Hand-over note: assistive glove, visit to a rehabilitation laboratory

The laboratory builds its own equipment and lends it to patients whose grip is weak. It wants a soft robotic glove, right hand, that closes and opens the wearer's hand. It will build about 20 a year by hand in its own workshop.

**Wearer.** An adult man, wrist about 68 by 57 mm. They will send us a form of the hand. He must feel what he holds, so the palm stays bare.

**What it must do**
- Hold a dry, upright can, 75 mm across and 1.5 kg, between the four fingers and the palm.
- Take each finger from straight to a fist, 250 degrees summed over its three joints, and the thumb through 160 degrees.
- Drive each digit on its own, at thirty open-and-close cycles a minute.
- Open a slack hand by itself when the supply is off.
- Weigh no more than 350 g filled, without the supply pack and the lines to it.
- Stand no more than 30 mm above the skin from knuckles to fingertips, so that the hand still goes into a bag or a cupboard.

**What it connects to.** They keep their belt pack. It gives water at 3.45 bar, with relief at 4 bar, through five lines 1.2 m long. Its self-sealing sockets stand in a ring, 20 mm apart. It drains the lines when it is stopped or loses power. A five-pole GX12 socket gives 5 V, the two ends of a scale and one sensor signal, which the wearer must be able to read on the hand in ten steps.

**Daily use.** Indoors. Lines get caught on chairs, and a snag must pull at the wrist, not at the fingers. When one digit's drive leaks, they want to change that digit and keep the rest of the glove.

The choice of processes and suppliers is ours.

---

**What the can and the fist ask for**

The can weighs 1.5 × 9.81 = 14.7 N. Four fingers press it against the palm, and friction on both sides carries it. I assume 0.255 on bare skin. With the same value at the fingertips, each finger must press with 14.7 / (4 × 0.51) = 7.2 N. With silicone-faced cloth at the fingertips and a friction of 1, 14.7 / (4 × 1.255) = 2.9 N is enough. At 55 mm from the knuckle that is 0.16 N m instead of 0.40, so the fingertips get grip cloth.

The fist sets the second demand. A finger's joints lie about 16, 11.5 and 10 mm below a drive on its back. Through 80, 100 and 70 degrees the path over the back lengthens by 22 + 20 + 12 = 54 mm. Whatever lies there must bend and also grow or slide.

**Water on the back, no cord through the palm**

Small water cylinders on the forearm could pull cords along the fingers. At a 10 mm lever each cord needs about 16 N and 44 mm of stroke, which an 8 mm cylinder gives. But the cords must run on the palm side, which has to stay bare. I put a silicone bladder on the back of each digit instead. Water lengthens it, its flat face is kept from stretching at the joints, and it curls.

**Ten millimetres of bladder**

The body is half-round, 20 wide and 10 high, with a 1.5 mm wall. The chamber measures 16.7 by 7 mm, or 88 mm². Its centre lies 4.5 mm above the limiting cloth, so 0.345 MPa × 88 × 4.5 = 137 N mm. A round tube of equal moment and wall would be 12 mm high and would roll on the finger.

By estimate the rubber takes 12 N mm at the knuckle in this grasp, and the bladder's thrust against the end of its pocket adds 45. That leaves 170 N mm, or 3.1 N at 55 mm.

Without reinforcement the wall would carry 0.345 × 8.5 / 1.5 = 2 MPa, and soft silicone would balloon. Aramid thread, 0.3 mm thick, runs to the tip and back in moulded paths 3 mm apart. At 4 bar a turn carries 0.4 × 3 × 20 / 2 = 12 N and breaks at 130 N. On the thumb the return helix is left out from the root to 58 mm along the base, so that the single helix twists the thumb toward the fingers. A 1 mm skin of softer silicone covers the thread.

**Bending at the joints, growing between them**

Glass-cloth patches, 18 mm wide on the fingers, limit the flat face under the root wrap and at the three joints. Between them the index has 13 + 24 + 12 = 49 mm free to stretch. At an estimated 75 percent that gives 37 mm.

The rest of the 54 mm comes from sliding. The bladder's end lies 7 mm inside a pocket that keeps its full section for 27 mm, so it can run 20 mm forward when the finger is straight. Elastic loops hold the bladder down and let it slide. A wider stretch sleeve covers each finger's knuckle, and a fitted one covers the thumb's base.

I cast the bladders with the curl of a relaxed hand. Straight ones would need simpler moulds, but water would then have to bend the rubber further.

**Opening without power**

A second chamber per digit could push the hand open, but it would need five more lines and would fail with the supply. A 2.5 mm neoprene strip under each bladder does it instead, preloaded to 10 N. Straightening the rubber takes about 4 N. The other 6 N act 12.5, 8 and 6.5 mm above the joints and give 75, 48 and 39 N mm. Finger and bladder weigh on them with about 26, 7 and 2.

At full curl a strip pulls 20 N. On each finger its tail is pressed onto a 32 by 20 mm hook pad, which sees 20 / 640 = 0.03 MPa of shear; this also sets the preload. Foam wedges under the pads lift the finger roots and carry their tubes over the thumb's. The five preloads, 50 N, go through a 2 mm neoprene layer and a webbing link to the wrist strap. They pull toward the hand, which is wider than the wrist.

Neoprene saddles spread the strip's pressure over the finger. Each finger's strip is in three lengths, with seams over the bones.

**Closing the ends against 35 N**

At 4 bar the water pushes on each cap with 0.4 × 88 = 35 N. The tip cap's 7 mm plug has 280 mm² of bond, so it sees 0.13 MPa. A domed nose leads it along the pocket.

A vented M3 screw, drilled out to 1.5 mm like the barb, brings the water in through the root cap. A stainless plate under its head and an acrylic plate under its nut squeeze the silicone by 0.3 mm. A brass stand-off and a barb follow, with sealant on both threads, and a crimped ferrule holds the 4 × 2.5 mm tube.

**Lines and indicator**

Five tubes meet above the wrist in a taped and tied junction, and then fan out to couplings 20 mm apart. A 1.5 mm cord ties the junction to the wrist link. The electrical lead is longer than the tubes, so they take a pull first. A ten-segment bar on a small board sits at the thumb's base, tilted 48 degrees toward the wearer. The pack sends only a voltage and the two ends of its scale, so an LM3914 driver beside the bar turns them into ten steps. A 1.2 kilohm resistor sets about 10 mA a segment, and a capacitor steadies the supply at the end of its long lead.

**Making twenty a year**

At this volume silicone is poured by hand. Each body is cast round a half-round rod, and its skin is cast over it in a second mould. Five digits therefore need ten moulds, which is the price of the cast-in curl. The root and tip caps need one more each. Most textiles, and the glass cloth, foam and plates, are laser-cut, so sizes can change without new cutting tools. Pockets and the thumb's sleeve are drawn over pads and trimmed. The indicator's seat is printed in nylon powder. Fittings, tube, thread and heat-shrink are bought.

**Building and changing a digit**

Patches go on the body, then the thread, then the skin. The root cap is bonded in unclamped. When it has cured, a long key through the open tip holds the screw while the nut is tightened, and the tip is capped last. Loops, sleeves and pockets are sewn to the strips, and the finished bladder slides through them.

To change one, the workshop cuts its heat-shrink cover and ferrule, pulls off the tube, peels the root's hook tape from the strip and slides the bladder out. The middle finger has two cable ties to cut as well.

**Verdict against the brief**

- 1.5 kg can: missed, for want of reserve. The sum gives 4 × 3.1 × 1.255 = 15.6 N against 14.7, a margin of only 6 percent that rests on assumed friction. A wet or oily can will slip. Friction grips are usually sized for twice the load, so the chambers must become taller, within the 5 mm that the height limit leaves at rest and the 40 g that the mass limit leaves with the hand closed. Their section has to be worked out, and should grow only where the grip needs it, since it costs mass and water.
- 250 and 160 degrees: missed at working pressure. I estimate 205 to 230 for the fingers and 145 for the thumb. At 4 bar it is 230 to 250 and 160, so not every finger closes fully. The taller chambers will not close that gap, because their stiffness about doubles along with their push. The bodies therefore need a softer silicone too, and the curl has to be tested at 3.45 bar.
- Each digit on its own: met, with five separate lines.
- Thirty cycles a minute: to be tested. Along its middle the index bladder grows by 37 mm and by another 4.5 × 3.8 rad = 17 mm as it curls. Over 88 mm² that is 4.8 ml, so five digits ask the pack for more than 20 ml in a second, and for about twice that with the taller chambers. Nearly 10 ml a second would then rush through each screw and barb. In 1.2 mm bores it would run at about 8.5 m/s and lose over 1 bar, so both are drilled out to 1.5 mm. There it runs at 5.4 m/s and loses about 0.4 times as much. The couplings are no wider. Whether the pack can deliver that much, the laboratory has yet to say. Opening relies on the strips alone and is the doubtful half. Its time has to be worked out for the new chambers and strips; if it is too long, screws, barbs and couplings need wider bores.
- Opening unpowered: met by calculation for slack fingers with the 7 mm chambers, to be tested on the thumb. If the strips relax by a fifth, 50, 32 and 26 N mm remain at a finger's joints. A clenched hand will not be opened. Taller chambers will take up to twice the 4 N to straighten, which leaves too little of the 10 once the strips have relaxed, so their preload must rise as well.
- Mass: met with the 7 mm chambers, 285 g filled. Five bladders with fittings and water, at about 40 g each, make up most of it. A closed hand holds up to 5 × 4.8 = 24 g more water, 309 g in all, and the taller chambers have to be weighed in that state. The 1.2 m lines come on top, at about 17 g each with their water, and hang between wrist and belt.
- Height: met at rest, about 25 mm at the index knuckle, where the sleeve's top is 12 mm above the bladder's flat face and the skin 13 mm below it. On the straight and the closed hand it still has to be measured.
- Wearer's fit: met at the wrist, where the strap is drawn 69.5 by 58 mm inside for 68 by 57 mm and closes by hook and loop. The rest is drawn on an assumed hand, so lengths and curl must be checked on the laboratory's form before the moulds are made.
- Bare palm: met, with the neoprene on the back and sides of the hand. The fingertips are covered, so he feels the object there through 1 mm of cloth.
- Pack connections: met in number, spacing and pressure, with five 7 bar couplings 2 × 17 × sin 36° = 20 mm apart and a five-pole GX12 plug. That they mate isn't shown: we must ask the laboratory for the make of its water sockets and the order of the poles before we buy couplings.
- Ten-step display: to be tested. The bar can't read a voltage by itself; the driver on its board lights the ten segments.
- Snagged line: the cord leads the pull to the wrist. To be tested.
- Changing one digit: met, at the cost of a ferrule, a cover and, on the middle finger, two ties.

One limit goes into the instructions: a finger blocked nearly straight must not get full pressure, because the bladder's growth then has nowhere to go. A stiff hand can block a finger at any time. The bladder then thrusts with up to 0.4 MPa × 157 mm² = 63 N, but only the pocket's silicone lining passes a pull on to the fingertip, and it holds with about 4 N. The pocket must slip off before the finger is strained. That has to be tested at 4 bar, and a lining that clings must be made smoother. A drained finger pushed into a fist can also draw the bladder out of its pocket; the dome and the flared mouth lead it back.

The model that follows still has the 7 mm chambers, the 10 N preload and the stiffer silicone. No glove goes to a patient until all three are changed and tested, and until the pockets have been shown to slip off a blocked finger.

design.py (build123d, millimetres) builds the pieces and their assembly, and ends with product, the parts list, where each made piece names the folder of its shop programs. Its other words: bodies: what moves as one, the first standing still; joins: how the copies of a body hold; joints: a tree, each at 0 in the pose drawn; couples: gears, screws, belts and cables; cables: drawn only; order: each copy with the way it comes from, and how far; show: about six seconds of the product at work; stands: false if it is held, hung or bolted down; mounted: what a wall, door or bench holds; slings: cloth or cord fast to two bodies; bends: pressed aside as the other moves; limbs: a latch, tab or flap that bends as part of its piece; yearly: how many are made in a year; spec: the ratings, loads, sizes and flows of such a product; drives: what moves each axis; tools: tool points with their payload. Part 1 of 2:

FILE: design.py
"""Soft robotic glove, right hand: five fibre-reinforced silicone actuators on an open-palm neoprene glove, curled by water."""
import functools
import math
from collections import namedtuple

from build123d import *

# Actuator section. In a digit's frame x runs to the fingertip, z = 0 is the body's flat face, and the back of the hand is up.
BODY_W = 20
BODY_H = BODY_W / 2
WALL = 1.5  # leaves a chamber of 16.7 x 7
SKIN = 1  # a softer silicone, cast over patch and thread; it covers their crossings by 0.3
OUTER_R = BODY_H + SKIN
EDGE_R = 0.8
PITCH, RIB = 3, 0.12  # the skin sinks a little over each turn of thread
GROOVE_W, GROOVE_DEPTH = 1.5, 0.25  # moulded paths, which keep the turns at their pitch
THREAD_D = 0.3  # breaks at 130 N, and a turn carries 12 N at most
TIE_OFF_W, TIE_OFF_AT, THUMB_TIE_OFF = 2.5, 1.5, 58  # close turns over each cap, and where the thumb's return helix ends
PATCH_W, PATCH_T = 18, 0.15  # the strain-limiting layer on the flat face, about which a segment bends
PATCH_Z = -PATCH_T / 2
WRAP_L = 27
# The bending segments, from and to, counted from their joints. Those at the fingers' middle joints lie a little behind them, since the extending segments between push them on
PATCHES = {"Finger root": (1, WRAP_L), "Finger knuckle": (-10, 10), "Long mid": (-22, 5), "Ring mid": (-18, 5), "Short mid": (-11, 5), "Long tip": (-15, 15), "Short tip": (-10, 22),
           "Thumb root": (1, 37), "Thumb base": (1, 41), "Thumb knuckle": (-8, 8), "Thumb tip": (-12, 22)}
ROOT_CAP_L, CAP_SQUEEZE, TIP_CAP_L = 15, 0.3, 7  # the root cap as clamped, and how far the nut draws the plate into it
TIP_NOSE = [(0, 1), (2, 0.87), (4, 0.55)]  # the tip cap's dome, which leads the actuator along its pocket: ahead of the body, and share of the skin's section
BOND_LINE = 0.05  # round the caps
PORT_Z = (WALL + BODY_H - WALL) / 2
PORT_M, PORT_BORE, PORT_CLEAR = 3, 1.5, 3.2  # M3 vented screw, drilled out to the couplings' bore
SCREW_L, SCREW_HEAD_D, SCREW_HEAD_H, SCREW_KEY = 25, 5.5, 3, 2.5
PLATE_T, BACKING_T = 2, 1
HEX_AF, NUT_H, STANDOFF_L = 5.5, 2.4, 10
BARB_THREAD_L, BARB_HEX_H, BARB_L, BARB_D = 3, 2, 6, 2.9  # M3 barb for tube of 2.5 bore
FERRULE_D, FERRULE_L = 4.8, 5  # crimped on the tube over each barb
STANDOFF_END = PLATE_T + NUT_H + STANDOFF_L

# A digit's path in four lengths, from joint to joint, as rows of (length along the flat face, degrees of curl). Body and skin are each one casting from root to tip.
KNUCKLE = [(12, 0), (9, 13)]  # the knuckle lies under the sleeve
TIP_ARC, THENAR_RUN = 9, 54
TIP_RUN, LONG_TIP_RUN, THUMB_TIP_RUN = 14, 7, 10  # inside the pocket
LENGTHS = {
    "Finger root": [(50, 0)],
    "Index knuckle": [*KNUCKLE, (35, 18)],
    "Middle knuckle": [*KNUCKLE, (6, 6), (32, 16)],
    "Ring knuckle": [*KNUCKLE, (33, 0)],
    "Little knuckle": [*KNUCKLE, (11, 12), (10, 0)],
    "Long mid": [(32, 30)],
    "Short mid": [(28, 13)],
    "Long tip": [(TIP_ARC, 19), (LONG_TIP_RUN, 0)],
    "Short tip": [(TIP_ARC, 12), (TIP_RUN, 0)],
    "Thumb root": [(ROOT_CAP_L, 0), (13, 33), (10, 0)],
    "Thumb base": [(THENAR_RUN, 0), (10, 4)],  # bends and twists round the ball of the thumb
    "Thumb knuckle": [(38, 15)],
    "Thumb tip": [(13, 19), (THUMB_TIP_RUN, 0)],
}
DIGITS = {
    "index": ("Finger root", "Index knuckle", "Long mid", "Long tip"),
    "middle": ("Finger root", "Middle knuckle", "Long mid", "Long tip"),
    "ring": ("Finger root", "Ring knuckle", "Short mid", "Short tip"),
    "little": ("Finger root", "Little knuckle", "Short mid", "Short tip"),
    "thumb": ("Thumb root", "Thumb base", "Thumb knuckle", "Thumb tip"),
}
FINGERS = list(DIGITS)[:4]
FINGER_TRAVEL = {"MCP": 80, "PIP": 100, "DIP": 70}  # from straight, 250 in all
THUMB_TRAVEL = {"CMC": 40, "MCP": 50, "IP": 70}  # 160 in all
CMC_DRAWN, CMC_TWIST = 15, 25  # the axis is turned so far that the thumb twists 17 degrees over its travel

# Textiles
CLOTH_T, STRIP_T, LAYER_T, WEBBING_T = 1, 2.5, 2, 1.5
WRAP_T, TAPE_T, PAD_T = 0.7, 0.5, 1
GRIP = 0.1  # the elastic is drawn this much into the actuator
STRIP_W = 2 * (OUTER_R - GRIP)
TAPE_Z = -(SKIN + WRAP_T + TAPE_T / 2)
STRIP_Z = TAPE_Z - (TAPE_T + STRIP_T) / 2
FOLD_R, FOOT_L, FOOT_SINK = 1.5, 4, 0.5  # the stitches draw a loop's feet into the strip's foam
LOOP_W, LOOP_LAP = 10, 1
FIRST_LOOP = 15
THUMB_LOOPS = ((1, 50), (2, 11))  # the first two: length, and place on it
SLEEVE_L = 36
SADDLE_T, SADDLE_R, SADDLE_ARC, SADDLE_L = 3, 18, 64, {"Long": 36, "Short": 20}
SADDLED = {"Long": ("index", "middle", "ring", "thumb"), "Short": ("little",)}
TAIL_L, TAPE_L, SEAM_TAPE_L, PAD_W = 5, 25, 16, 20  # the strip's tail runs flat toward the wrist
PAD_L = TAIL_L + WRAP_L
PAD_Z = STRIP_Z - STRIP_T / 2 - PAD_T
RISER_H, RISER_TILT = 8, {"Flat": 6, "Steep": 10}  # the neoprene wedge that lifts a finger's root, and its tube over the thumb's
RISEN = {"Flat": ("index", "middle"), "Steep": ("ring", "little")}
THUMB_SLEEVE_L, THUMB_SLEEVE_W, THUMB_SLEEVE_AT = 44, 29, 18
THUMB_FOLD_AT, THUMB_FOLD_H = 9, 1  # the tuck across the sleeve, which lets the thumb bend under it
# pocket rows: (from the mouth, half width, height from the seam); the tip pocket's mouth flares
POCKET_ROOM = 27  # so far the pocket has the actuator's full section, and the strip as its floor
POCKET_PLAN = [*((x, STRIP_W / 2) for x in (0, 5, 20, POCKET_ROOM)), (31, 9.2), (35, 6.3), (38, 3.6)]
INNER_PLAN = [(min(x, POCKET_PLAN[-1][0] - CLOTH_T), half - CLOTH_T) for x, half in POCKET_PLAN]
TIP_POCKET = [(*plan, high) for plan, high in zip(POCKET_PLAN, (16.8, 15.6, 15.8, 15.7, 12.6, 7.6, 3.2))]
FINGER_POCKET = [(*plan, high) for plan, high in zip(INNER_PLAN, (17.2, 15.4, 10.1, 7.1, 5.3, 3.4, 2))]
THUMB_POCKET = [(*plan, high) for plan, high in zip([(-9, INNER_PLAN[0][1]), *INNER_PLAN], (20, 19.4, 18.6, 14.8, 11.4, 8.7, 5.4, 3))]
# The pockets of finger and thumb are of grip cloth, faced with black silicone: outside for the grasp, and inside to hold on to the fingertip with about 4 N
POCKET_LAP = 3  # seam allowance: the tip pocket laps down over the fingertip's, and is top-stitched
POCKET_NOSE = 20  # from here on the arches are joined by a smooth loft

# The first layer lies across the hand in rows of (length, degrees), from the little finger's side to the thumb's.
HAND_AT, HAND_PITCH = (35, -27, 89), 15
ARCH = [(17, 54), (25, 8), (24, 6), (23.5, 6), (10, 43), (42, 0), (19, 40)]
INDEX_ROLL = 14
SEATS = {"index": (89.5, -1, 8), "middle": (66, -1, 2), "ring": (42, -11, -4), "little": (17, -18, -9)}  # across the arch, along the hand, splay
THUMB_SEAT = (112.5, -21.5, 71)
THENAR_R, THENAR_HEADING, THENAR_SWEEP = 22, -52, -22
LAYER_OUTLINE = [(0, -28), (40, -52), (112, -52), (160.5, -40), (160.5, -24), (121, -27), (118, 4), (113, 13), (106, 34), (103, 56), (89, 50), (60, 44), (48, 33), (0, 20)]
THENAR_WING, THENAR_ARC = 14, 68
THENAR_OUTLINE = [(0, -11), (13, -1.2), (25, -1), (66, -3), (72, -14), (72, -35), (44, -45.3), (22, -51.5), (14, -55), (0, -25)]
CORNER_R = 3

# Wrist
WRIST_AT = (127, -4, 38)
STRAP_W, STRAP_SIDE_R, STRAP_TOP_R, STRAP_SIDE_ANGLE = 20, 26.5, 40.5, 100
STRAP_GAP, STRAP_FOLD_R = 11, 2.25
STRAP_TACK, STRAP_LAP = 6, 1.5 * STRAP_W  # one end is bar-tacked, the other closes by hook and loop
BUCKLE_BAR = 2.8  # rectangular loop for 20 mm webbing
LINK_W, LINK_SEAT = 22, (57, -19)
LINK_ROWS = [(34, 0), (5, 35), (8, 0), (7.5, -85), (3.5, 0), (6, 35), (22, 0), (math.pi * 2.75, 180), (16, 0)]

# Lines to the belt pack
TUBE_D, TUBE_BORE, BRAID_D, COVER_T, COVER_L = 4, 2.5, 5.6, 0.5, 42
JUNCTION_AT, JUNCTION_L, JUNCTION_D, BRAID_IN = (136, 0, 93.5), 18, 17, 5
FAN_R, BUNDLE_R, BUNDLE_D, BUNDLE_L = 4.9, 3.9, 13, 26
FREE_TUBE, COUPLING_R = 70, 17  # past the braid the tubes fan out to the pack's sockets, 20 apart
TUBE_END = JUNCTION_L + BUNDLE_L + FREE_TUBE  # the lines are 1.2 m long and drawn short
COUPLING_D, COUPLING_L, COUPLING_NOSE_D, COUPLING_NOSE_L, COUPLING_BORE = 12, 12, 6.5, 10, 1.5  # shuts when it is pulled off, and is labelled with its digit
WIRE_RING, LEAD_D, LEAD_END_D, LEAD_END_L = 1.05, 4, 5.1, 16  # heat-shrink over the wires, built up for the plug's clamp
PLUG_L, PLUG_D, PLUG_NOSE_D, PLUG_NOSE_L, PLUG_STOP, PLUG_CABLE = 34, 13, 9.3, 12.2, 8.5, 5  # GX12-5 cable plug
RING_D, RING_M, RING_FROM = 15, 12, 3.5
CONTACT_D, CONTACT_PIN, CONTACT_R, CONTACT_FROM, CONTACT_L = 1.5, 0.86, 2.7, 0.6, 10.5
PLUG_AT = TUBE_END + LEAD_END_L / 2 + PLUG_L  # the lead is longer than the tubes, which take a pull first
TUBE_WAYS = {"index": (226, [(82, -28, 99), (108, -17, 90.5)]), "middle": (154, [(84, -6, 103), (110, -6, 97)]), "ring": (82, [(90, 16, 102.5), (113, 8, 98.5)]),
             "little": (10, [(97, 35, 97), (117, 17, 93)]), "thumb": (298, [(88, 10, 98), (110, 10, 89)])}  # place in the bundle, points on the way
WEAVE = 1.5  # from strand to strand of wrap and braid
WRAP_SEAM = 0.4  # the depth of the seam along each side, where the wrap is sewn to its tape
TIE_W, TIE_T, TIE_HEAD = 2.5, 1, (5, 4.7, 3.6)
ROOT_TIES, JUNCTION_TIES = (7.5, 12.5), (4, 13)
WIRE_D = 1.2
CORD_D, KNOT_D = 1.5, 4
LANYARD_WAY = [(134, 0, 80), (122, 0, 75.6), (112, 0, 75.4)]  # from the knot under the junction to the wrist link
LANYARD_ENDS = [[(146, -4, 79), (149, -8, 74), (151, -10, 70)], [(150, -1, 80), (160, -2, 75.5), (172, -3, 73.5)]]
WIRE_WAY = [(81.5, -48, 70), (86, -37, 78), (94, -24, 84), (106, -11, 85), (118, -3, 89)]  # up the wrist and under the tubes
SIGNAL_WAY = [(81, -50, 70), (84, -41, 86), (90, -33, 101), (100, -23, 103), (107, -14, 97), (114, -7, 90.5), (123, -1.5, 91.5)]  # looped over the index tube
CORE_ANGLES = (108, 36, 324, 180, 252)
WIRES = {"+5V": "#d9822b", "GND": "#6a6a6a", "RLO": "#34508c", "SIG": "#5a44b0", "RHI": "#1f9a80"}

# Indicator
BOARD_L, BOARD_W, BOARD_T, BOARD_CORNER = 34, 24, 1.6, 1
BAR_L, BAR_W, BAR_H, BAR_PITCH, BAR_ROWS, BAR_AT = 25.4, 10.1, 6, 2.54, 7.62, (2.5, 6.4)  # standard ten-segment bar
HEADER_AT, HEADER_SIZE, HEADER_PITCH = (-12.6, -5.6), (7.6, 11.9, 4.8), 2  # JST PH, five ways, side entry
HEADER_PINS_X = HEADER_AT[0] + HEADER_SIZE[0] / 2 - 1.35
DRIVER_AT, DRIVER_W, DRIVER_H, DRIVER_PITCH, DRIVER_LEAD = (1.7, -5.3), 9, 4.4, 1.27, (0.9, 0.5, 2.4)  # LM3914 in PLCC-20
DRIVER_CHIPS = [(-7.7, -3, 0.6), (-7.7, 3, 1.6)]  # its resistor and capacitor: place beside it, and height
BOARD_HOLES, BOARD_HOLE_D = [(-14.2, BAR_AT[1]), (14.2, -9)], 2.5
TAPPER_D, TAPPER_L, TAPPER_HEAD = 2.2, 6.5, (4.2, 1.8)
BOSS_D, BOSS_L, PILOT_D = 5.5, 7, 1.7
STITCH_D, STITCH_PITCH = 1.5, (6, 7)  # holes by which the seat is sewn on
SEAT_PLAY, SEAT_LEDGE, SEAT_LEAN = 0.3, 0.7, (0, 0.2, -1)  # clear of the thumb as it lifts
BOARD_SEAT, BOARD_TILT, SEAT_WALL, SEAT_LOW = (136.5, -37.8, 74), 48, 1.4, 2

# The wearer, an adult man. Rows, evenly spaced: (y from, y to, z from, z to, height of the widest line, fullness, fullness under the little finger's root)
HAND_FROM, HAND_STEP = -30, 19
HAND_ROWS = [(-33, 42, 80, 96, 87, 2.6, 2.6), (-38, 58, 66, 98, 80, 2.5, 4), (-39, 61, 52, 95, 71, 2.5, 5), (-41, 61, 40, 91, 62, 2.4, 5.5), (-41, 59, 29, 86, 54, 2.4, 5.5),
             (-41, 52, 20, 80, 47, 2.2, 4.5), (-39, 39, 14, 71, 42, 2.1, 2.6), (-37.5, 30, 11, 67, 39, 2, 2), (-38, 30, 9.6, 66.4, 38, 2, 2), (-38.5, 30.5, 9, 67, 38, 2, 2),
             (-41, 33, 5.5, 70, 38, 2, 2), (-44, 36, 2.5, 73, 38, 2, 2), (-46, 38, 0, 75, 38, 2, 2)]
BACK_R, BACK_L, BACK_GIVE = 8.5, 8, 0.4
WEB_TURN = 15
WEB_ROWS = [(25, 30, -25, 15, 6), (38, 17, -33, 35, 11), (51, 12, -33, 29, 12), (64, 7, -30, 28, 12), (77, -5, -25, 34, 11)]  # z, centre x, centre y, half length, half width
# The flesh at each joint: depth of its middle under the actuator, and radius. The joints' axes lie higher, about 16, 11.5 and 10 under a finger's actuator.
JOINT_BALLS = {"index": [(26, 13), (17.8, 11.5), (14.5, 9)], "middle": [(21.5, 12.5), (17, 10.3), (14.5, 9)], "ring": [(18.5, 11.5), (16.5, 10), (14.5, 9)],
               "little": [(17.5, 10.5), (15.5, 9), (13.5, 8)], "thumb": [(22, 15), (16, 9.5), (15, 8.5)]}

UP = (Align.CENTER, Align.CENTER, Align.MIN)
Cloth = namedtuple("Cloth", "rows thickness outline corner")  # rows along the middle of the thickness; the outline as it is cut in the flat


def run(rows):
    return sum(step for step, _ in rows)


def curl(rows):
    return sum(angle for _, angle in rows)


def along(rows, s):
    """The frame at s on a path of straights and arcs; a positive angle curls toward -z."""
    x = z = heading = 0
    for k, (step, angle) in enumerate(rows):
        part = s if k == len(rows) - 1 else min(s, step)
        turn = math.radians(angle) * part / step
        chord = part * math.sin(turn / 2) / (turn / 2) if turn else part
        x, z = x + chord * math.cos(heading + turn / 2), z - chord * math.sin(heading + turn / 2)
        heading, s = heading + turn, s - part
    return Pos(x, 0, z) * Rot(0, math.degrees(heading), 0)


def between(rows, start, end):
    out, s = [], 0
    for step, angle in rows:
        part = min(end, s + step) - max(start, s)
        if part > 1e-6:
            out.append((part, angle * part / step))
        s += step
    return out


def shifted(rows, z):
    """The path that runs z above the given one."""
    return [(step + z * math.radians(angle), angle) for step, angle in rows]


def arc(radius, angle):
    return (radius * math.radians(abs(angle)), angle)


def thenar(s):
    """Across and along the ball of the thumb, and the heading there, at s on the thumb's base length."""
    rate = math.radians(THENAR_SWEEP) / THENAR_RUN
    first = math.radians(THENAR_HEADING)
    heading = first + rate * s
    return (math.sin(heading) - math.sin(first)) / rate, (math.cos(first) - math.cos(heading)) / rate, math.degrees(heading)


THENAR = Rot(0, 0, -THENAR_HEADING)


def users(name):
    return [digit for digit, names in DIGITS.items() if name in names]


def neighbour(name, step):
    """The length before (-1) or after (1) this one, if there is any."""
    names = (None, *DIGITS[users(name)[0]], None)
    return names[names.index(name) + step]


def on_thenar(s):
    across, lengthwise, heading = thenar(s)
    return THENAR * Pos(0, lengthwise, 0) * along([arc(THENAR_R, THENAR_ARC)], across) * Rot(0, 0, heading)


@functools.cache
def station(name, s):
    """The frame at s on a length of actuator, from that length's joint; behind the joint it lies on the length before."""
    before = neighbour(name, -1)
    if s < 0 and before:
        return end_of(before).inverse() * station(before, run(LENGTHS[before]) + s)
    if name != "Thumb base":
        return along(LENGTHS[name], s)
    return on_thenar(min(s, THENAR_RUN)) * along(LENGTHS[name][1:], max(s - THENAR_RUN, 0))


def end_of(name):
    return station(name, run(LENGTHS[name]))


HAND = Pos(HAND_AT) * Rot(0, 0, 180) * Rot(0, -HAND_PITCH, 0)
LAYER = HAND * Rot(0, 0, 90) * Rot(0, INDEX_ROLL, 0) * along(ARCH, SEATS["index"][0]).inverse()


def on_layer(across, lengthwise, turn=0):
    """A frame on the first layer, with x toward the fingers and then turned toward the thumb."""
    return LAYER * along(ARCH, across) * Pos(0, -lengthwise, 0) * Rot(0, 0, turn - 90)


def riser_place(digit):
    return on_layer(*SEATS[digit]) * Pos(-TAIL_L, 0, 0)


@functools.cache
def place(digit, k):
    """Where the digit's length k starts; 4 is the tip."""
    if k:
        return place(digit, k - 1) * end_of(DIGITS[digit][k - 1])
    if digit == "thumb":
        return on_layer(*THUMB_SEAT) * Pos(0, 0, STRIP_T / 2 - STRIP_Z) * end_of("Thumb root").inverse()
    tilt = next(RISER_TILT[kind] for kind, digits in RISEN.items() if digit in digits)
    return riser_place(digit) * Pos(0, 0, RISER_H) * Rot(0, tilt, 0) * Pos(TAIL_L, 0, -PAD_Z)


def section(grow, crown=0.0, corner=0.0):
    """The body's half-round section across x, grown all round."""
    radius, base = BODY_H + grow + crown, -grow
    half = math.sqrt(radius ** 2 - base ** 2)
    with BuildSketch(Plane.YZ) as sketch:
        with BuildLine():
            ThreePointArc((half, base), (0, radius), (-half, base))
            Line((-half, base), (half, base))
        make_face()
        if corner:
            fillet(sketch.vertices(), corner)
    return sketch.sketch.face()


def on_digit(digit, k, s):
    """The frame at s on a digit's length k, from the origin of body and skin, which lies at the digit's second joint."""
    return place(digit, 2).inverse() * at(digit, k, s)


def turns(name):
    """Where the thread passes over the round face, from a length's joint to the next."""
    total = run(LENGTHS[name])
    count = round(total / PITCH)
    return [(k + 0.5) * total / count for k in range(count)]


def sections(digit, shape, at_turn=None):
    """A whole digit as (frame, section): the shape at both ends and between the turns, or what at_turn gives for each turn as (ahead of it, section)."""
    rows = [(on_digit(digit, 0, 0), shape)]
    for k, name in enumerate(DIGITS[digit]):
        half = turns(name)[0]
        rows += [(on_digit(digit, k, s + ahead), face) for s in turns(name) for ahead, face in (at_turn(name, half) if at_turn else [(half, shape)])]
    return rows


def plain_sections(digit, grow, past=0.0):
    """Past its ends a core runs straight on."""
    rows = sections(digit, section(grow))
    (root, shape), (tip, _) = rows[0], rows[-1]
    return [(root * Pos(-past, 0, 0), shape), *rows, (tip * Pos(past, 0, 0), shape)] if past else rows


def body_sections(digit):
    """The outside of a body with its thread paths."""
    land, groove = section(0), section(0, -GROOVE_DEPTH)
    return sections(digit, land, lambda name, half: [(-GROOVE_W / 2, land), (0, groove), (GROOVE_W / 2, land)]) + [(on_digit(digit, 3, run(LENGTHS[DIGITS[digit][3]])), land)]


def skin_sections(digit):
    """The outside of a skin: ribbed from the first joint on, plain over the root."""
    land, sunk = section(SKIN, 0, EDGE_R), section(SKIN, -RIB, EDGE_R)
    return sections(digit, land, lambda name, half: [(half, land)] if "root" in name else [(0, sunk), (half, land)])


def faces_of(rows):
    return [frame * shape for frame, shape in rows]


def make_actuator(digit):
    """One seamless bladder, open at both ends for its caps."""
    outside, chamber = faces_of(body_sections(digit)), faces_of(plain_sections(digit, -WALL, 1))
    with BuildPart() as body:
        loft(outside, ruled=True)
        loft(chamber, ruled=True, mode=Mode.SUBTRACT)
    return body.part


def make_skin(digit):
    outside, body = faces_of(skin_sections(digit)), faces_of(plain_sections(digit, 0, 1))
    with BuildPart() as skin:
        loft(outside, ruled=True)
        loft(body, ruled=True, mode=Mode.SUBTRACT)
    return skin.part


def strand(name, spots):
    """Thread through spots (s, y, z) of a length; it is drawn four-sided"""
    points, rings = [(station(name, s) * Pos(0, y, z)).position for s, y, z in spots], []
    for k, (point, (s, _, _)) in enumerate(zip(points, spots)):
        near = points[max(k - 1, 0):k + 2]
        heading = sum(((b - a).normalized() for a, b in zip(near, near[1:])), Vector()).normalized()
        radial = heading.cross(station(name, s).x_axis.direction).normalized() * THREAD_D / 2
        side = radial.cross(heading)
        rings.append([point + radial, point + side, point - radial, point - side])
    sides = [Face.make_surface_from_curves(Edge.make_line(a[k - 1], b[k - 1]), Edge.make_line(a[k], b[k])) for a, b in zip(rings, rings[1:]) for k in range(4)]
    return Solid(Shell([*sides, *(Face(Wire.make_polygon(ring)) for ring in (rings[0], rings[-1]))])).fix()


def make_winding(name):
    """A length's share of the digit's one uncut thread, which is wound on the whole body from root to tip and back. Both helices lie in the moulded paths, and cross on the flat face;
    there, on the joint's axis, they run on into the next share. The thumb's return is tied off early: the right-hand helix alone turns its base toward the fingers."""
    total, radius, under, helices = run(LENGTHS[name]), BODY_H - GROOVE_DEPTH + 0.75 * THREAD_D, -PATCH_T - THREAD_D / 2, []
    arch = [(BODY_H, under), *((radius * math.cos(k * math.pi / 8), radius * math.sin(k * math.pi / 8)) for k in range(1, 8)), (-BODY_H, under)]
    for way in (1, -1):
        paths = [s for s in turns(name) if way > 0 or name != "Thumb root" and (name != "Thumb base" or s > THUMB_TIE_OFF)]
        if not paths:
            continue
        first = 0 if paths == turns(name) else THUMB_TIE_OFF
        crossings = [(s, 0, under - 0.8 * THREAD_D * (way < 0)) for s in (first, *((a + b) / 2 for a, b in zip(paths, paths[1:])), total)]
        spots = crossings[:1] if neighbour(name, -1) else []
        for s, crossing in zip(paths, crossings[1:]):
            spots += [*((s - way * 0.55 * THREAD_D, way * y, z) for y, z in arch), crossing]
        if not neighbour(name, 1):
            spots[-1] = (paths[-1], *spots[-1][1:])
        helices.append(strand(name, spots))
    with BuildPart() as winding:
        add(helices)
    return winding.part


def cap_section():
    return section(-WALL - BOND_LINE)


def make_root_cap():
    """It is cast onto the primed screw and backing plate, so that it fills the thread and is bonded to both."""
    shape = cap_section()
    with BuildPart() as cap:
        extrude(shape, ROOT_CAP_L + CAP_SQUEEZE, dir=(-1, 0, 0))
        with Locations(Plane.YZ * Pos(0, PORT_Z)):
            Cylinder(PORT_M / 2, 2 * SCREW_L, mode=Mode.SUBTRACT)
    return cap.part


def tip_dome():
    rim = section(SKIN, corner=EDGE_R)
    return [Pos(x, 0, 0) * scale(rim, share, about=(0, 0, PORT_Z / 2)) for x, share in TIP_NOSE]


def make_tip_cap():
    """The plug's 280 mm2 take the water's 35 N at 4 bar with 0.13 MPa of shear, and the shoulder is bonded to the ends of body and skin as well."""
    shape, dome = cap_section(), tip_dome()
    with BuildPart() as cap:
        loft(dome)
        extrude(shape, TIP_CAP_L, dir=(-1, 0, 0))
    return cap.part


def plate_outline(grow):
    with BuildSketch() as outline:
        add(Plane.YZ.to_local_coords(section(grow, corner=EDGE_R)))
        with Locations((0, PORT_Z)):
            Circle(PORT_CLEAR / 2, mode=Mode.SUBTRACT)
    return outline.sketch


CLAMP_GROW, BACKING_GROW = SKIN - 0.2, -WALL - 0.2


def make_clamp_plate():
    with BuildPart() as plate:
        extrude(plate_outline(CLAMP_GROW), PLATE_T, dir=(0, 0, 1))
    return plate.part


def make_backing_plate():
    with BuildPart() as plate:
        extrude(plate_outline(BACKING_GROW), BACKING_T, dir=(0, 0, 1))
    return plate.part


def make_vented_screw():
    with BuildPart() as screw:
        Cylinder(SCREW_HEAD_D / 2, SCREW_HEAD_H, align=UP)
        with Locations((0, 0, -SCREW_L)):
            Cylinder(PORT_M / 2, SCREW_L, align=UP)
        with BuildSketch(Plane.XY.offset(SCREW_HEAD_H)):
            RegularPolygon(SCREW_KEY / 2, 6, major_radius=False)
        extrude(amount=-SCREW_HEAD_H / 2, mode=Mode.SUBTRACT)
        Cylinder(PORT_BORE / 2, 2 * SCREW_L, mode=Mode.SUBTRACT)
    return screw.part


def hex_spacer(height):
    with BuildPart() as spacer:
        Cylinder(0.59 * HEX_AF, height, align=UP)
        chamfer(spacer.edges().filter_by(GeomType.CIRCLE), 0.08 * HEX_AF)
        with BuildSketch():
            RegularPolygon(HEX_AF / 2, 6, major_radius=False, rotation=30)
        extrude(amount=height, mode=Mode.INTERSECT)
        Cylinder(PORT_M / 2, height, align=UP, mode=Mode.SUBTRACT)
    return spacer.part


def make_nut():
    return hex_spacer(NUT_H)


def make_standoff():
    return hex_spacer(STANDOFF_L)


def make_barb():
    shoulder, tip = BARB_HEX_H + BARB_L / 2, BARB_HEX_H + BARB_L
    with BuildPart() as barb:
        with BuildSketch(Plane.XZ):
            Polygon((0, -BARB_THREAD_L), (PORT_M / 2, -BARB_THREAD_L), (PORT_M / 2, 0), (TUBE_BORE / 2, 0), (TUBE_BORE / 2, shoulder), (BARB_D / 2, shoulder), (TUBE_BORE / 2 - 0.2, tip), (0, tip), align=None)
        revolve(axis=Axis.Z)
        with BuildSketch():
            RegularPolygon(HEX_AF / 2, 6, major_radius=False, rotation=30)
        extrude(amount=BARB_HEX_H)
        Cylinder(PORT_BORE / 2, 2 * tip, mode=Mode.SUBTRACT)
    return barb.part


def make_ferrule():
    with BuildPart() as ferrule:
        Cylinder(FERRULE_D / 2, FERRULE_L)
        Cylinder(TUBE_D / 2 - GRIP, FERRULE_L, mode=Mode.SUBTRACT)
    return ferrule.part


def make_coupling():
    """Its barb points to -z. The valve inside is open when it is coupled, and is left out"""
    body, nose, end = COUPLING_D / 2, COUPLING_NOSE_D / 2, COUPLING_L + COUPLING_NOSE_L
    with BuildPart() as coupling:
        with BuildSketch(Plane.XZ):
            Polygon((0, -BARB_L), (TUBE_BORE / 2 - 0.2, -BARB_L), (BARB_D / 2, -BARB_L / 2), (TUBE_BORE / 2, -BARB_L / 2), (TUBE_BORE / 2, 0), (nose, 0), (body, body - nose),
                    (body, COUPLING_L), (nose, COUPLING_L), (nose, end - 1), (nose - 0.6, end), (0, end), align=None)
            with Locations((nose, COUPLING_L + COUPLING_NOSE_L / 3)):
                Rectangle(1.2, 1.5, mode=Mode.SUBTRACT)  # for the socket's latch
        revolve(axis=Axis.Z)
        with PolarLocations(body + 0.5, 8):
            Cylinder(1.2, COUPLING_L, align=UP, mode=Mode.SUBTRACT)
        Cylinder(COUPLING_BORE / 2, 2 * end, mode=Mode.SUBTRACT)
    return coupling.part


def woven(name, s, grow, phase):
    """A section of the root wrap, whose strands and stitches rise and dip in turn."""
    radius, base = BODY_H + grow + WRAP_T, -grow - WRAP_T
    count = 2 * round(math.pi * OUTER_R / (2 * WEAVE))
    crown = [Vector(0, radius - 2 * RIB * ((k + phase) % 2), 0).rotate(Axis.X, 180 * k / count) for k in range(1, count)]
    side = [(radius - sunk, base + (crown[0].Z - base) * k / 4) for k, sunk in enumerate((0, 0, WRAP_SEAM - RIB * (phase % 2), 0))]
    return station(name, s) * Face(Wire.make_polygon([*((0, y, z) for y, z in side), *crown, *((0, -y, z) for y, z in side[::-1])]))


def make_wrap(name, length):
    """Woven heat-shrink over the root; it necks in behind the clamp plate."""
    neck = [(-PLATE_T - 3.5, -0.9), (-PLATE_T - 2, 0.2)]
    count = round((length + PLATE_T) / WEAVE)
    rows = neck + [(-PLATE_T + (length + PLATE_T) * k / count, SKIN) for k in range(count + 1)]
    room = [station(name, s) * section(grow - GRIP / 2) for s, grow in [(neck[0][0] - 1, neck[0][1]), *rows, (length + 1, SKIN)]]
    strands = [woven(name, s, grow, k) for k, (s, grow) in enumerate(rows)]
    with BuildPart() as wrap:
        loft(strands, ruled=True)
        loft(room, ruled=True, mode=Mode.SUBTRACT)
    return wrap.part


def close_turns(height):
    outside, body = section(height, corner=EDGE_R), section(0)
    with BuildPart() as band:
        extrude(outside, TIE_OFF_W / 2, dir=(1, 0, 0), both=True)
        extrude(body, TIE_OFF_W / 2, dir=(1, 0, 0), both=True, mode=Mode.SUBTRACT)
    return band.part


def make_end_tie_off():
    """Close turns and half hitches over each cap, where no water presses on the wall: they anchor the thread."""
    return close_turns(2 * THREAD_D)


def make_tie_off():
    """The close turns that tie off the thumb's return helix, on the body."""
    return close_turns(SKIN + RIB)


def band(rows, thickness, width):
    return Cloth(rows, thickness, [(0, -width / 2), (run(rows), -width / 2), (run(rows), width / 2), (0, width / 2)], 0)


def flat_pattern(cloth):
    with BuildSketch() as flat:
        Polygon(*cloth.outline, align=None)
        if cloth.corner:
            fillet([v for v in flat.vertices() if 0.01 < v.X < run(cloth.rows) - 0.01], cloth.corner)
    return flat.sketch.face()


def rolled(cloth):
    """Cloth as it lies: the flat pattern, rolled along its rows."""
    flat, half, parts, s = flat_pattern(cloth), cloth.thickness / 2, [], 0
    shaped = len({y for _, y in cloth.outline}) > 2
    for step, angle in cloth.rows:
        if not angle:
            field = (flat & Pos(s + step / 2, 0) * Rectangle(step, 1000)).face()
            parts.append(along(cloth.rows, s) * Pos(-s, 0, -half) * Solid.extrude(field, (0, 0, cloth.thickness)))
        else:
            count, cuts = max(round(step / 1.5), 4) if shaped else 1, []
            for k in range(count + 1):
                x = s + step * k / count
                probe = min(max(x, 1e-4), run(cloth.rows) - 1e-4)
                span = (flat & Edge.make_line((probe, -500), (probe, 500))).bounding_box()
                cuts.append(along(cloth.rows, x) * Face(Wire.make_polygon([(0, span.min.Y, -half), (0, span.max.Y, -half), (0, span.max.Y, half), (0, span.min.Y, half)])))
            centre = along(cloth.rows, s) * Pos(0, 0, -step / math.radians(angle))
            parts.append(Solid.make_loft([c.outer_wire() for c in cuts]) if shaped else Solid.revolve(cuts[0], abs(angle), Axis(centre.position, (0, math.copysign(1, angle), 0))))
        s += step
    with BuildPart() as piece:
        add(parts)
    return piece.part


def rows_over(name, start, end):
    """The digit's path between two places, which are counted from this length's joint."""
    names = DIGITS[users(name)[0]]
    joint = TAIL_L + sum(run(LENGTHS[before]) for before in names[:names.index(name)])
    return between([(TAIL_L, 0), *(row for each in names for row in LENGTHS[each]), (POCKET_ROOM, 0)], joint + start, joint + end)


def patch_on(digit, k):
    """Which patch lies on a digit's length k. A digit's first lies under the wrap, which keeps it from bending; its last runs on to the tip."""
    return "Finger knuckle" if k == 1 and digit in FINGERS else "Ring mid" if (digit, k) == ("ring", 2) else DIGITS[digit][k]


def patched(kind):
    return [(digit, k) for digit in DIGITS for k in range(4) if patch_on(digit, k) == kind]


def patch(kind):
    """The glass cloth of a bending segment, and its place on the length."""
    (start, end), (digit, k) = PATCHES[kind], patched(kind)[0]
    name = DIGITS[digit][k]
    if name != "Thumb base":
        return band(shifted(rows_over(name, start, end), PATCH_Z), PATCH_T, PATCH_W), station(name, start) * Pos(0, 0, PATCH_Z)
    lift = PATCH_Z + 2 * PATCH_T  # it lies on a cylinder, and the face twists
    spots = [thenar(s) for s in (start, end)]
    first, width = spots[0][0], (spots[1][0] - spots[0][0]) * (1 + lift / THENAR_R)
    corners = [(x, y + side * PATCH_W / 3 / math.cos(math.radians(heading))) for side in (-1, 1) for x, (_, y, heading) in list(zip((0, width), spots))[::-side]]
    return Cloth([(width, math.degrees(width / (THENAR_R + lift)))], PATCH_T, corners, 0), THENAR * along([arc(THENAR_R, THENAR_ARC)], first) * Pos(0, 0, lift)


def strip_span(name):
    """A strip runs unbroken over its joint; its seams lie over the bones, on the saddle or the seam tape."""
    total, before, after = run(LENGTHS[name]), neighbour(name, -1), neighbour(name, 1)
    if not before:
        return (-TAIL_L, total + run(KNUCKLE)) if name == "Finger root" else (0, total)
    if not after:
        return -run(LENGTHS[before]) / 2, run(LENGTHS[name][:1]) + POCKET_ROOM
    if name == "Thumb knuckle":
        return THENAR_RUN - run(LENGTHS[before]), total / 2
    return run(KNUCKLE), total + run(LENGTHS[after]) / 2


def strip(name):
    """The second layer, and its place on the length. The thumb's widens over the ball of the thumb."""
    if name == "Thumb base":
        rows = [(THENAR_WING, 0), arc(THENAR_R + STRIP_Z, THENAR_ARC)]
        return Cloth(rows + [(max(x for x, _ in THENAR_OUTLINE) - run(rows), 0)], STRIP_T, THENAR_OUTLINE, CORNER_R), THENAR * Pos(-THENAR_WING, 0, STRIP_Z)
    start, end = strip_span(name)
    return band(shifted(rows_over(name, start, end), STRIP_Z), STRIP_T, STRIP_W), station(name, start) * Pos(0, 0, STRIP_Z)


def loop_rows(inside):
    """From one foot under the strip, over the actuator, to the other."""
    leg = (STRIP_T / 2 + CLOTH_T / 2 - STRIP_Z - FOLD_R - FOOT_SINK, 0)
    return [(FOOT_L, 0), arc(FOLD_R, 90), leg, arc(inside + CLOTH_T / 2, 180), leg, arc(FOLD_R, 90), (FOOT_L, 0)]


def round_digit(inside):
    rows = loop_rows(inside)
    return Pos(0, 0, inside + CLOTH_T / 2) * Rot(0, 0, 90) * along(rows, run(rows) / 2).inverse()


LOOP_R, SLEEVE_R = OUTER_R - GRIP, OUTER_R + GRIP  # the actuator grows freely under its sleeve
STRAP_OVAL = [arc(STRAP_SIDE_R, STRAP_SIDE_ANGLE / 2), arc(STRAP_TOP_R, 180 - STRAP_SIDE_ANGLE), arc(STRAP_SIDE_R, STRAP_SIDE_ANGLE), arc(STRAP_TOP_R, 180 - STRAP_SIDE_ANGLE), arc(STRAP_SIDE_R, STRAP_SIDE_ANGLE / 2)]
STRAP_TURN = [arc(STRAP_FOLD_R, -180), (12, -38), (8, 0)]  # through the buckle and back down onto the strap
STRAP_ENDS = [[*STRAP_TURN, (lap, -math.degrees(lap / (STRAP_TOP_R + WEBBING_T)))] for lap in (STRAP_TACK, STRAP_LAP)]
STRAP_ROWS = STRAP_ENDS[0][::-1] + between(STRAP_OVAL, STRAP_GAP / 2, run(STRAP_OVAL) - STRAP_GAP / 2) + STRAP_ENDS[1]
CLOTHS = {
    "Loop": band(loop_rows(LOOP_R), CLOTH_T, LOOP_W),
    "Knuckle sleeve": band(loop_rows(SLEEVE_R), CLOTH_T, SLEEVE_L),
    **{f"{size} saddle": band([arc(SADDLE_R, SADDLE_ARC)], SADDLE_T, length) for size, length in SADDLE_L.items()},
    "First layer": Cloth(shifted(ARCH, -LAYER_T / 2), LAYER_T, None, CORNER_R),
    "Wrist link": band(LINK_ROWS, WEBBING_T, LINK_W),
    "Wrist strap": band(STRAP_ROWS, WEBBING_T, STRAP_W),
}
CLOTHS["First layer"] = CLOTHS["First layer"]._replace(outline=[(run(shifted(between(ARCH, 0, c), -LAYER_T / 2)), -x) for c, x in LAYER_OUTLINE])


def make_patch(kind):
    return rolled(patch(kind)[0])


def make_strip(name):
    return rolled(strip(name)[0])


def make_loop():
    return rolled(CLOTHS["Loop"])


def make_knuckle_sleeve():
    return rolled(CLOTHS["Knuckle sleeve"])


def make_saddle(size):
    return rolled(CLOTHS[f"{size} saddle"])


def make_first_layer():
    return rolled(CLOTHS["First layer"])


def make_wrist_link():
    return rolled(CLOTHS["Wrist link"])


def make_wrist_strap():
    return rolled(CLOTHS["Wrist strap"])


def pocket_solid(rows, grow, overrun=0.0, lap=0.0):
    """A pocket's shape, standing on its seam at z = 0: arches that close toward the tip."""
    arches = []
    for k, (x, half, high) in enumerate(rows):
        before, after = rows[max(k - 1, 0)], rows[min(k + 1, len(rows) - 1)]
        lean = [math.hypot(1, (after[i] - before[i]) / (after[0] - before[0])) for i in (1, 2)]
        if k == len(rows) - 1:
            x, lean = x + grow, [0.7, 0.5]
        half, high, leg = half + grow * lean[0], high + grow * lean[1], 0.22 * high
        with BuildSketch(Plane.YZ.offset(x)) as arch:
            with BuildLine():
                EllipticalCenterArc((0, leg), half, high - leg, start_angle=0, arc_size=180)
                Polyline((-half, leg), (-half, -overrun - lap), (half, -overrun - lap), (half, leg))
            make_face()
        arches.append(arch.sketch)
    nose = [x for x, *_ in rows].index(POCKET_NOSE)
    with BuildPart() as solid:
        loft(arches[:nose + 1], ruled=True)
        loft(arches[nose:])
        if overrun:
            extrude(arches[0], overrun, dir=(-1, 0, 0))
    return solid.part


def pocket(rows, lap=0.0):
    outside, room = pocket_solid(rows, CLOTH_T, 0, lap), pocket_solid(rows, 0, 1, lap)
    with BuildPart() as shell:
        add(outside)
        add(room, mode=Mode.SUBTRACT)
    return shell.part


def make_tip_pocket():
    return pocket(TIP_POCKET, POCKET_LAP)


def make_finger_pocket():
    return pocket(FINGER_POCKET)


def make_thumb_pocket():
    return pocket(THUMB_POCKET)


THUMB_SLEEVE = station("Thumb base", THUMB_SLEEVE_AT)


def thumb_sleeve_solid(grow):
    """All that lies under the thumb's sleeve: the actuator, and the strip to both sides of it."""
    faces = []
    for s in range(-12, 56, 3):
        fall = math.sin(math.radians(thenar(s)[2])) ** 2 / (2 * THENAR_R)
        side = [(0, OUTER_R, 90), (5.7, 9.5, 60), (9.8, 5.4, 32), (12.4, 0.6, 28), (14.6, -2 - 14.6 ** 2 * fall * 0.9, 50), (19, -2 - 19 ** 2 * fall * 1.2, 40), (24, -2 - 24 ** 2 * fall * 1.3, 35)]
        lift = grow + (WRAP_T + 0.2) * (s <= 0) + THUMB_FOLD_H * (s == THUMB_FOLD_AT)  # over the end of the wrap, and at the tuck
        side = [(y + lift * math.cos(math.radians(a)), z + lift * math.sin(math.radians(a))) for y, z, a in side]
        points = [(0, -y, z) for y, z in side[:0:-1]] + [(0, y, z) for y, z in side]
        low = [(0, 24, -30 - grow), (0, -24, -30 - grow)]
        faces.append(THUMB_SLEEVE.inverse() * on_thenar(s) * Face(Wire([Edge.make_spline(points), *Polyline(points[-1], *low, points[0]).edges()])))
    with BuildPart() as solid:
        loft(faces)
    return solid.part


def make_thumb_sleeve():
    outside, room = thumb_sleeve_solid(CLOTH_T), thumb_sleeve_solid(0)
    with BuildPart() as sleeve:
        add(outside)
        Box(THUMB_SLEEVE_L, THUMB_SLEEVE_W, 28, mode=Mode.INTERSECT)
        add(room, mode=Mode.SUBTRACT)
    return sleeve.part


def make_pad(length, thickness):
    with BuildPart() as pad:
        with BuildSketch():
            RectangleRounded(length, PAD_W, CORNER_R / 2)
        extrude(amount=thickness)
    return pad.part


def make_riser(kind):
    """Cut in its side view from sheet as thick as the pad is wide."""
    tilt = math.radians(RISER_TILT[kind])
    reach = PAD_L * math.cos(tilt)
    with BuildPart() as riser:
        with BuildSketch() as side:
            Polygon((0, 0), (reach, 0), (reach, RISER_H - PAD_L * math.sin(tilt)), (0, RISER_H), align=None)
            fillet(side.vertices(), EDGE_R)
        extrude(amount=PAD_W)
    return riser.part


def make_thumb_tape():
    return rolled(band(shifted(LENGTHS["Thumb root"], TAPE_Z), TAPE_T, PAD_W))


def make_buckle():
    with BuildPart() as buckle:
        with BuildSketch():
            RectangleRounded(STRAP_GAP + BUCKLE_BAR + 1, STRAP_W + 2 * BUCKLE_BAR + 2, BUCKLE_BAR + 0.5)
            RectangleRounded(STRAP_GAP - BUCKLE_BAR + 1, STRAP_W + 2, 1.5, mode=Mode.SUBTRACT)
        extrude(amount=BUCKLE_BAR / 2, both=True)
        fillet(buckle.edges().filter_by(Axis.Z, reverse=True), 1.2)
    return buckle.part


def in_bundle(angle, radius, x):
    return Vector(JUNCTION_AT) + Vector(x, radius * math.cos(math.radians(angle)), radius * math.sin(math.radians(angle)))


def port(digit, behind):
    """A frame on the port's axis, so far behind the root, with z toward the wrist."""
    return place(digit, 0) * Pos(-behind, 0, PORT_Z) * Rot(0, -90, 0)


@functools.cache
def tube_way(digit):
    """From the nut over stand-off and barb, on to the junction, through it, along the bundle, and out to the coupling."""
    angle, through = TUBE_WAYS[digit]
    start, off = port(digit, PLATE_T + NUT_H), port(digit, STANDOFF_END + BARB_HEX_H + BARB_L)
    mouth, inside, out = in_bundle(angle, FAN_R, BRAID_IN), in_bundle(angle, BUNDLE_R, JUNCTION_L - 2), in_bundle(angle, BUNDLE_R, JUNCTION_L + BUNDLE_L)
    barb, end, level = in_bundle(angle, COUPLING_R, TUBE_END - 2 * BARB_L), in_bundle(angle, COUPLING_R, TUBE_END), [(1, 0, 0), (1, 0, 0)]
    return [Edge.make_line(start.position, off.position), Edge.make_spline([off.position, *through, mouth], [off.z_axis.direction, (1, 0, 0)], scale=False),
            Edge.make_spline([mouth, inside], level, scale=False), Edge.make_line(inside, out), Edge.make_spline([out, barb], level, scale=False), Edge.make_line(barb, end)]


def across_tube(digit, s):
    *before, edge = tube_way(digit)
    for part in before:
        if s <= part.length:
            edge = part
            break
        s -= part.length
    heading = edge % min(s / edge.length, 1)
    return Plane(edge @ 0 + heading * s if edge.geom_type == GeomType.LINE else edge @ (s / edge.length), heading.cross(Vector(0, 0, 1)), heading)


def hose(digit, start, end, bore, wall):
    """A tube along a digit's line; its bore is a function of the place."""
    count = round((end - start) / 3)
    spots = [start + (end - start) * k / count for k in range(count + 1)]
    outside = [across_tube(digit, s) * Circle(bore(s) / 2 + wall) for s in spots]
    inside = [across_tube(digit, s) * Circle(bore(s) / 2) for s in [start - 0.5, *spots[1:-1], end + 0.5]]
    with BuildPart() as solid:
        loft(outside)
        loft(inside, mode=Mode.SUBTRACT)
    return solid.part


def weave(diameter, phase):
    """A section of braid, whose strands rise and dip in turn."""
    count = 2 * round(math.pi * diameter / (2 * WEAVE))
    return Face(Wire.make_polygon([Vector(diameter / 2 - 2 * RIB * ((k + phase) % 2), 0).rotate(Axis.Z, 360 * k / count) for k in range(count)]))


BARB_ROOT = STANDOFF_L + BARB_HEX_H


def make_tube(digit):
    return hose(digit, BARB_ROOT, sum(edge.length for edge in tube_way(digit)), lambda s: TUBE_BORE, (TUBE_D - TUBE_BORE) / 2)


def make_braid(digit):
    start, end = BARB_ROOT + BARB_L, sum(edge.length for edge in tube_way(digit)[:2])
    count = round((end - start) / WEAVE)
    spots = [start + (end - start) * k / count for k in range(count + 1)]
    outside = [across_tube(digit, s) * weave(BRAID_D + 2 * RIB, k) for k, s in enumerate(spots)]
    inside = [across_tube(digit, s) * Circle((TUBE_D - GRIP) / 2) for s in [start - 0.5, *spots[2:-2:2], end + 0.5]]
    with BuildPart() as braid:
        loft(outside, ruled=True)
        loft(inside, ruled=True, mode=Mode.SUBTRACT)
    return braid.part


def make_cover(digit):
    """Heat-shrink from the stand-off onto the braid."""
    corners = 2 * HEX_AF / math.sqrt(3)
    return hose(digit, 1.2, COVER_L, lambda s: BRAID_D - GRIP + (corners - BRAID_D + GRIP) * min(max((BARB_ROOT + 2 * BARB_L - s) / (1.5 * BARB_L), 0), 1), COVER_T)


def make_junction_wrap():
    """The tape is wound round the lead first, and the ties press it in between the five braids, so that it grips them all."""
    lead, mouth, throat, outside = LEAD_D / 2 - GRIP, FAN_R + BRAID_D / 2 + GRIP, (BUNDLE_D - GRIP) / 2, JUNCTION_D / 2
    with BuildPart() as wrap:
        with BuildSketch():
            Polygon((0, lead), (BRAID_IN, lead), (BRAID_IN, mouth), (JUNCTION_L - 3, throat), (JUNCTION_L, throat), (JUNCTION_L, throat + 0.8), (JUNCTION_L - 3, outside), (0, outside), align=None)
        revolve(axis=Axis.X)
        with BuildSketch(Plane.YZ), PolarLocations(FAN_R, len(DIGITS), TUBE_WAYS["little"][0]):
            Circle((BRAID_D - GRIP) / 2)
        extrude(amount=BRAID_IN, mode=Mode.SUBTRACT)
    return wrap.part


def make_bundle_braid():
    length = BUNDLE_L + 3
    count = round(length / WEAVE)
    strands = [Plane.YZ.offset(length * k / count) * weave(BUNDLE_D + 2 * RIB, k) for k in range(count + 1)]
    with BuildPart() as braid:
        loft(strands, ruled=True)
        with BuildSketch(Plane.YZ):
            Circle(BUNDLE_R + (TUBE_D - GRIP) / 2)
        extrude(amount=length, mode=Mode.SUBTRACT)
    return braid.part


def make_lanyard():
    """Strain relief: a cord that is bar-tacked to the wrist link and knotted round the junction between its ties. Its ends hang loose."""
    radius, middle = (JUNCTION_D + CORD_D) / 2 - GRIP, sum(JUNCTION_TIES) / 2
    knot = in_bundle(270, (JUNCTION_D + KNOT_D) / 2 - GRIP / 2, middle)
    ways = [Edge.make_spline([knot + (Vector(way[0]) - knot).normalized() * CORD_D, *way]) for way in (LANYARD_WAY, *LANYARD_ENDS)]
    with BuildPart() as cord:
        with Locations(Pos(in_bundle(0, 0, middle)) * Plane.YZ.location):
            Torus(radius, CORD_D / 2)
        with Locations(knot):
            Sphere(KNOT_D / 2)
        for way in ways:
            with BuildSketch(Plane(way @ 0, z_dir=way % 0)):
                Circle(CORD_D / 2)
            sweep(path=way)
    return cord.part


def make_lead_sleeve():
    """From the junction, along the middle of the five tubes, into the plug's clamp."""
    with BuildPart() as sleeve:
        Cylinder(LEAD_D / 2, TUBE_END, align=UP)
        with Locations((0, 0, TUBE_END)):
            Cylinder(LEAD_END_D / 2, LEAD_END_L, align=UP)
        Cylinder(WIRE_RING + WIRE_D / 2, TUBE_END + LEAD_END_L, align=UP, mode=Mode.SUBTRACT)
    return sleeve.part

def make_line_plug():
    """The plug's shell: its front is at z = 0, its key at +y, and the cable clamp at its back."""
    neck, clamp = PLUG_CABLE / 2 + 2, PLUG_L - 3.5
    with BuildPart() as plug:
        with BuildSketch(Plane.XZ):
            Polygon((0, 0), (PLUG_NOSE_D / 2, 0), (PLUG_NOSE_D / 2, PLUG_NOSE_L), (PLUG_D / 2, PLUG_NOSE_L), (PLUG_D / 2, PLUG_L - 11), (neck, PLUG_L - 8), (neck, PLUG_L), (0, PLUG_L), align=None)
        revolve(axis=Axis.Z)
        with Locations((0, 0, PLUG_STOP + 0.2)):
            Cylinder(PLUG_NOSE_D / 2 + 0.7, 1.3, align=UP)  # keeps the ring on
        with Locations((0, PLUG_NOSE_D / 2 - 0.2, 0)):
            Box(1.8, 0.9, PLUG_STOP, align=UP)
        with Locations((0, 0, clamp)):
            Box(PLUG_D, 5, 5)
            Box(PLUG_D + 1, 1.2, 8, mode=Mode.SUBTRACT)
        with Locations(Plane.XZ.offset(2.5) * Pos(0, clamp)), GridLocations(PLUG_D - 3.2, 1, 2, 1):
            Cylinder(1.5, 1.2, align=UP)
        Cylinder(PLUG_CABLE / 2, PLUG_L, align=UP, mode=Mode.SUBTRACT)
        Cylinder(PLUG_NOSE_D / 2 - 0.7, PLUG_NOSE_L, align=UP, mode=Mode.SUBTRACT)
    return plug.part


def make_plug_ring():
    with BuildPart() as ring:
        with BuildSketch(Plane.XY.offset(RING_FROM)):
            Circle(RING_D / 2)
            with PolarLocations(RING_D / 2, 30):
                Rectangle(0.7, 0.8, mode=Mode.SUBTRACT)
            Circle(PLUG_NOSE_D / 2 + 0.1, mode=Mode.SUBTRACT)
        extrude(amount=PLUG_NOSE_L - 0.1 - RING_FROM)
        Cylinder(RING_M / 2, PLUG_STOP + 1.6, align=UP, mode=Mode.SUBTRACT)
    return ring.part


CONTACTS = PolarLocations(CONTACT_R, len(WIRES)).locations


def make_plug_insert():
    with BuildPart() as insert:
        with BuildSketch(Plane.XY.offset(CONTACT_FROM - 0.2)):
            Circle(PLUG_NOSE_D / 2 - 0.73)
            with Locations(CONTACTS):
                Circle(CONTACT_D / 2 + 0.03, mode=Mode.SUBTRACT)
        extrude(amount=CONTACT_L)
    return insert.part


def make_plug_contacts():
    with BuildPart() as contacts:
        with Locations((0, 0, CONTACT_FROM)), Locations(CONTACTS):
            Cylinder(CONTACT_D / 2, CONTACT_L, align=UP)
            Cylinder(CONTACT_PIN / 2, PLUG_STOP, align=UP, mode=Mode.SUBTRACT)
    return contacts.part


def cable_tie(inside, head):
    with BuildPart() as tie:
        with BuildSketch(Plane.YZ):
            add(Plane.YZ.to_local_coords(inside))
            offset(amount=TIE_T)
        extrude(amount=TIE_W / 2, both=True)
        with Locations(head):
            Box(TIE_HEAD[1], TIE_HEAD[0], TIE_HEAD[2], align=UP)
        extrude(inside, TIE_HEAD[1], both=True, mode=Mode.SUBTRACT)
    return tie.part


def make_root_tie():
    radius, low = OUTER_R + WRAP_T - RIB, STRIP_Z - STRIP_T / 2
    with BuildSketch(Plane.YZ) as inside:
        with BuildLine():
            ThreePointArc((radius, 0), (0, radius), (-radius, 0))
            Polyline((-radius, 0), (-radius, low), (radius, low), (radius, 0))
        make_face()
    return cable_tie(inside.sketch.face(), Rot(-25, 0, 0) * Pos(0, 0, radius))


def make_junction_tie():
    return cable_tie((Plane.YZ * Circle(JUNCTION_D / 2 - GRIP)).face(), Pos(0, 0, JUNCTION_D / 2 - GRIP))


BOARD_LIFT = SEAT_LOW + (BOARD_W / 2 + SEAT_WALL) * math.sin(math.radians(BOARD_TILT))
ON_SEAT = Pos(0, 0, BOARD_LIFT) * Rot(-BOARD_TILT, 0, 0)
SEAT = on_layer(*BOARD_SEAT)
BOARD = SEAT * ON_SEAT


def make_board():
    with BuildPart() as board:
        with BuildSketch():
            RectangleRounded(BOARD_L, BOARD_W, BOARD_CORNER)
            with Locations(BOARD_HOLES):
                Circle(BOARD_HOLE_D / 2, mode=Mode.SUBTRACT)
        extrude(amount=BOARD_T)
    return board.part


def wedge(sizes, floor):
    """From the board's top face down to a floor."""
    with BuildPart() as solid:
        with BuildSketch(ON_SEAT * Pos(0, 0, -SEAT_WALL)) as outline:
            RectangleRounded(*sizes)
        extrude(outline.sketch, SEAT_WALL + BOARD_T)
        extrude(outline.sketch, 3 * BOARD_LIFT, dir=SEAT_LEAN)
        split(bisect_by=Plane.XY.offset(floor))
    return solid.part


def make_board_seat():
    """A wedge that turns the bar toward the wearer; it is hollow under the board, for the leads, and its floor is sewn on like a button."""
    outside = wedge((BOARD_L + 2 * (SEAT_WALL + SEAT_PLAY), BOARD_W + 2 * (SEAT_WALL + SEAT_PLAY), 2.5), 0)
    room = wedge((BOARD_L - 2 * SEAT_LEDGE, BOARD_W - 2 * SEAT_LEDGE, 1), SEAT_WALL)
    with BuildPart() as seat:
        add(outside)
        add(room, mode=Mode.SUBTRACT)
        with BuildSketch(ON_SEAT) as bosses, Locations(BOARD_HOLES):
            Circle(BOSS_D / 2)
        extrude(bosses.sketch, -BOSS_L)
        with BuildSketch(ON_SEAT) as pilots, Locations(BOARD_HOLES):
            Circle(PILOT_D / 2)
        extrude(pilots.sketch, -BOSS_L, mode=Mode.SUBTRACT)
        with BuildSketch() as stitches, Locations((0, 1)), GridLocations(*STITCH_PITCH, 4, 2):
            Circle(STITCH_D / 2)
        extrude(stitches.sketch, SEAT_WALL, mode=Mode.SUBTRACT)
        with BuildSketch(ON_SEAT) as recess:
            RectangleRounded(BOARD_L + 2 * SEAT_PLAY, BOARD_W + 2 * SEAT_PLAY, BOARD_CORNER + SEAT_PLAY)
        extrude(recess.sketch, BOARD_T, mode=Mode.SUBTRACT)
        chamfer(seat.faces().sort_by(Axis(ON_SEAT.position, ON_SEAT.z_axis.direction))[-1].inner_wires()[0].edges(), 0.4)
    return seat.part


def make_board_screw():
    with BuildPart() as screw:
        Cylinder(TAPPER_HEAD[0] / 2, TAPPER_HEAD[1], align=UP)
        fillet(screw.edges().sort_by(Axis.Z)[-1], 0.7)
        with Locations((0, 0, TAPPER_HEAD[1])), PolarLocations(0, 2, angular_range=180):
            Box(TAPPER_D, 0.5, TAPPER_HEAD[1], mode=Mode.SUBTRACT)
        with BuildSketch(Plane.XZ):
            Polygon((0, 0), (0, -TAPPER_L), (0.2, -TAPPER_L), (TAPPER_D / 2, 0.8 * TAPPER_D - TAPPER_L), (TAPPER_D / 2, 0), align=None)
        revolve(axis=Axis.Z)
    return screw.part


def make_led_bar():
    with BuildPart() as bar:
        Box(BAR_L, BAR_W, BAR_H, align=UP)
        with Locations((0, 0, BAR_H)), GridLocations(BAR_PITCH, 1, 10, 1):
            Box(1.8, 5, 0.8, mode=Mode.SUBTRACT)
    return bar.part


def make_header():
    with BuildPart() as header:
        Box(*HEADER_SIZE, align=UP)
        with Locations(Plane.YZ.offset(-HEADER_SIZE[0] / 2) * Pos(0, HEADER_SIZE[2] / 2)), GridLocations(HEADER_PITCH, 1, len(WIRES), 1):
            Cylinder(WIRE_D / 2 + 0.1, 4, mode=Mode.SUBTRACT)
    return header.part


def make_bar_driver():
    """The driver, the resistor that sets the segments' current, and the capacitor across the supply."""
    with BuildPart() as driver:
        Box(DRIVER_W, DRIVER_W, DRIVER_H, align=UP)
        with PolarLocations(DRIVER_W / 2, 4), GridLocations(1, DRIVER_PITCH, 1, 5):
            Box(*DRIVER_LEAD, align=UP)
        for x, y, high in DRIVER_CHIPS:
            with Locations((x, y, 0)):
                Box(1.6, 3.2, high, align=UP)
    return driver.part


def ball(digit, k):
    depth, radius = JOINT_BALLS[digit][k - 1]
    return (place(digit, k) * Pos(0, 0, -depth)).position, radius


def pocket_place(digit):
    return place(digit, 3) * station(DIGITS[digit][3], run(LENGTHS[DIGITS[digit][3]][:1])) * Pos(0, 0, STRIP_Z - STRIP_T / 2)
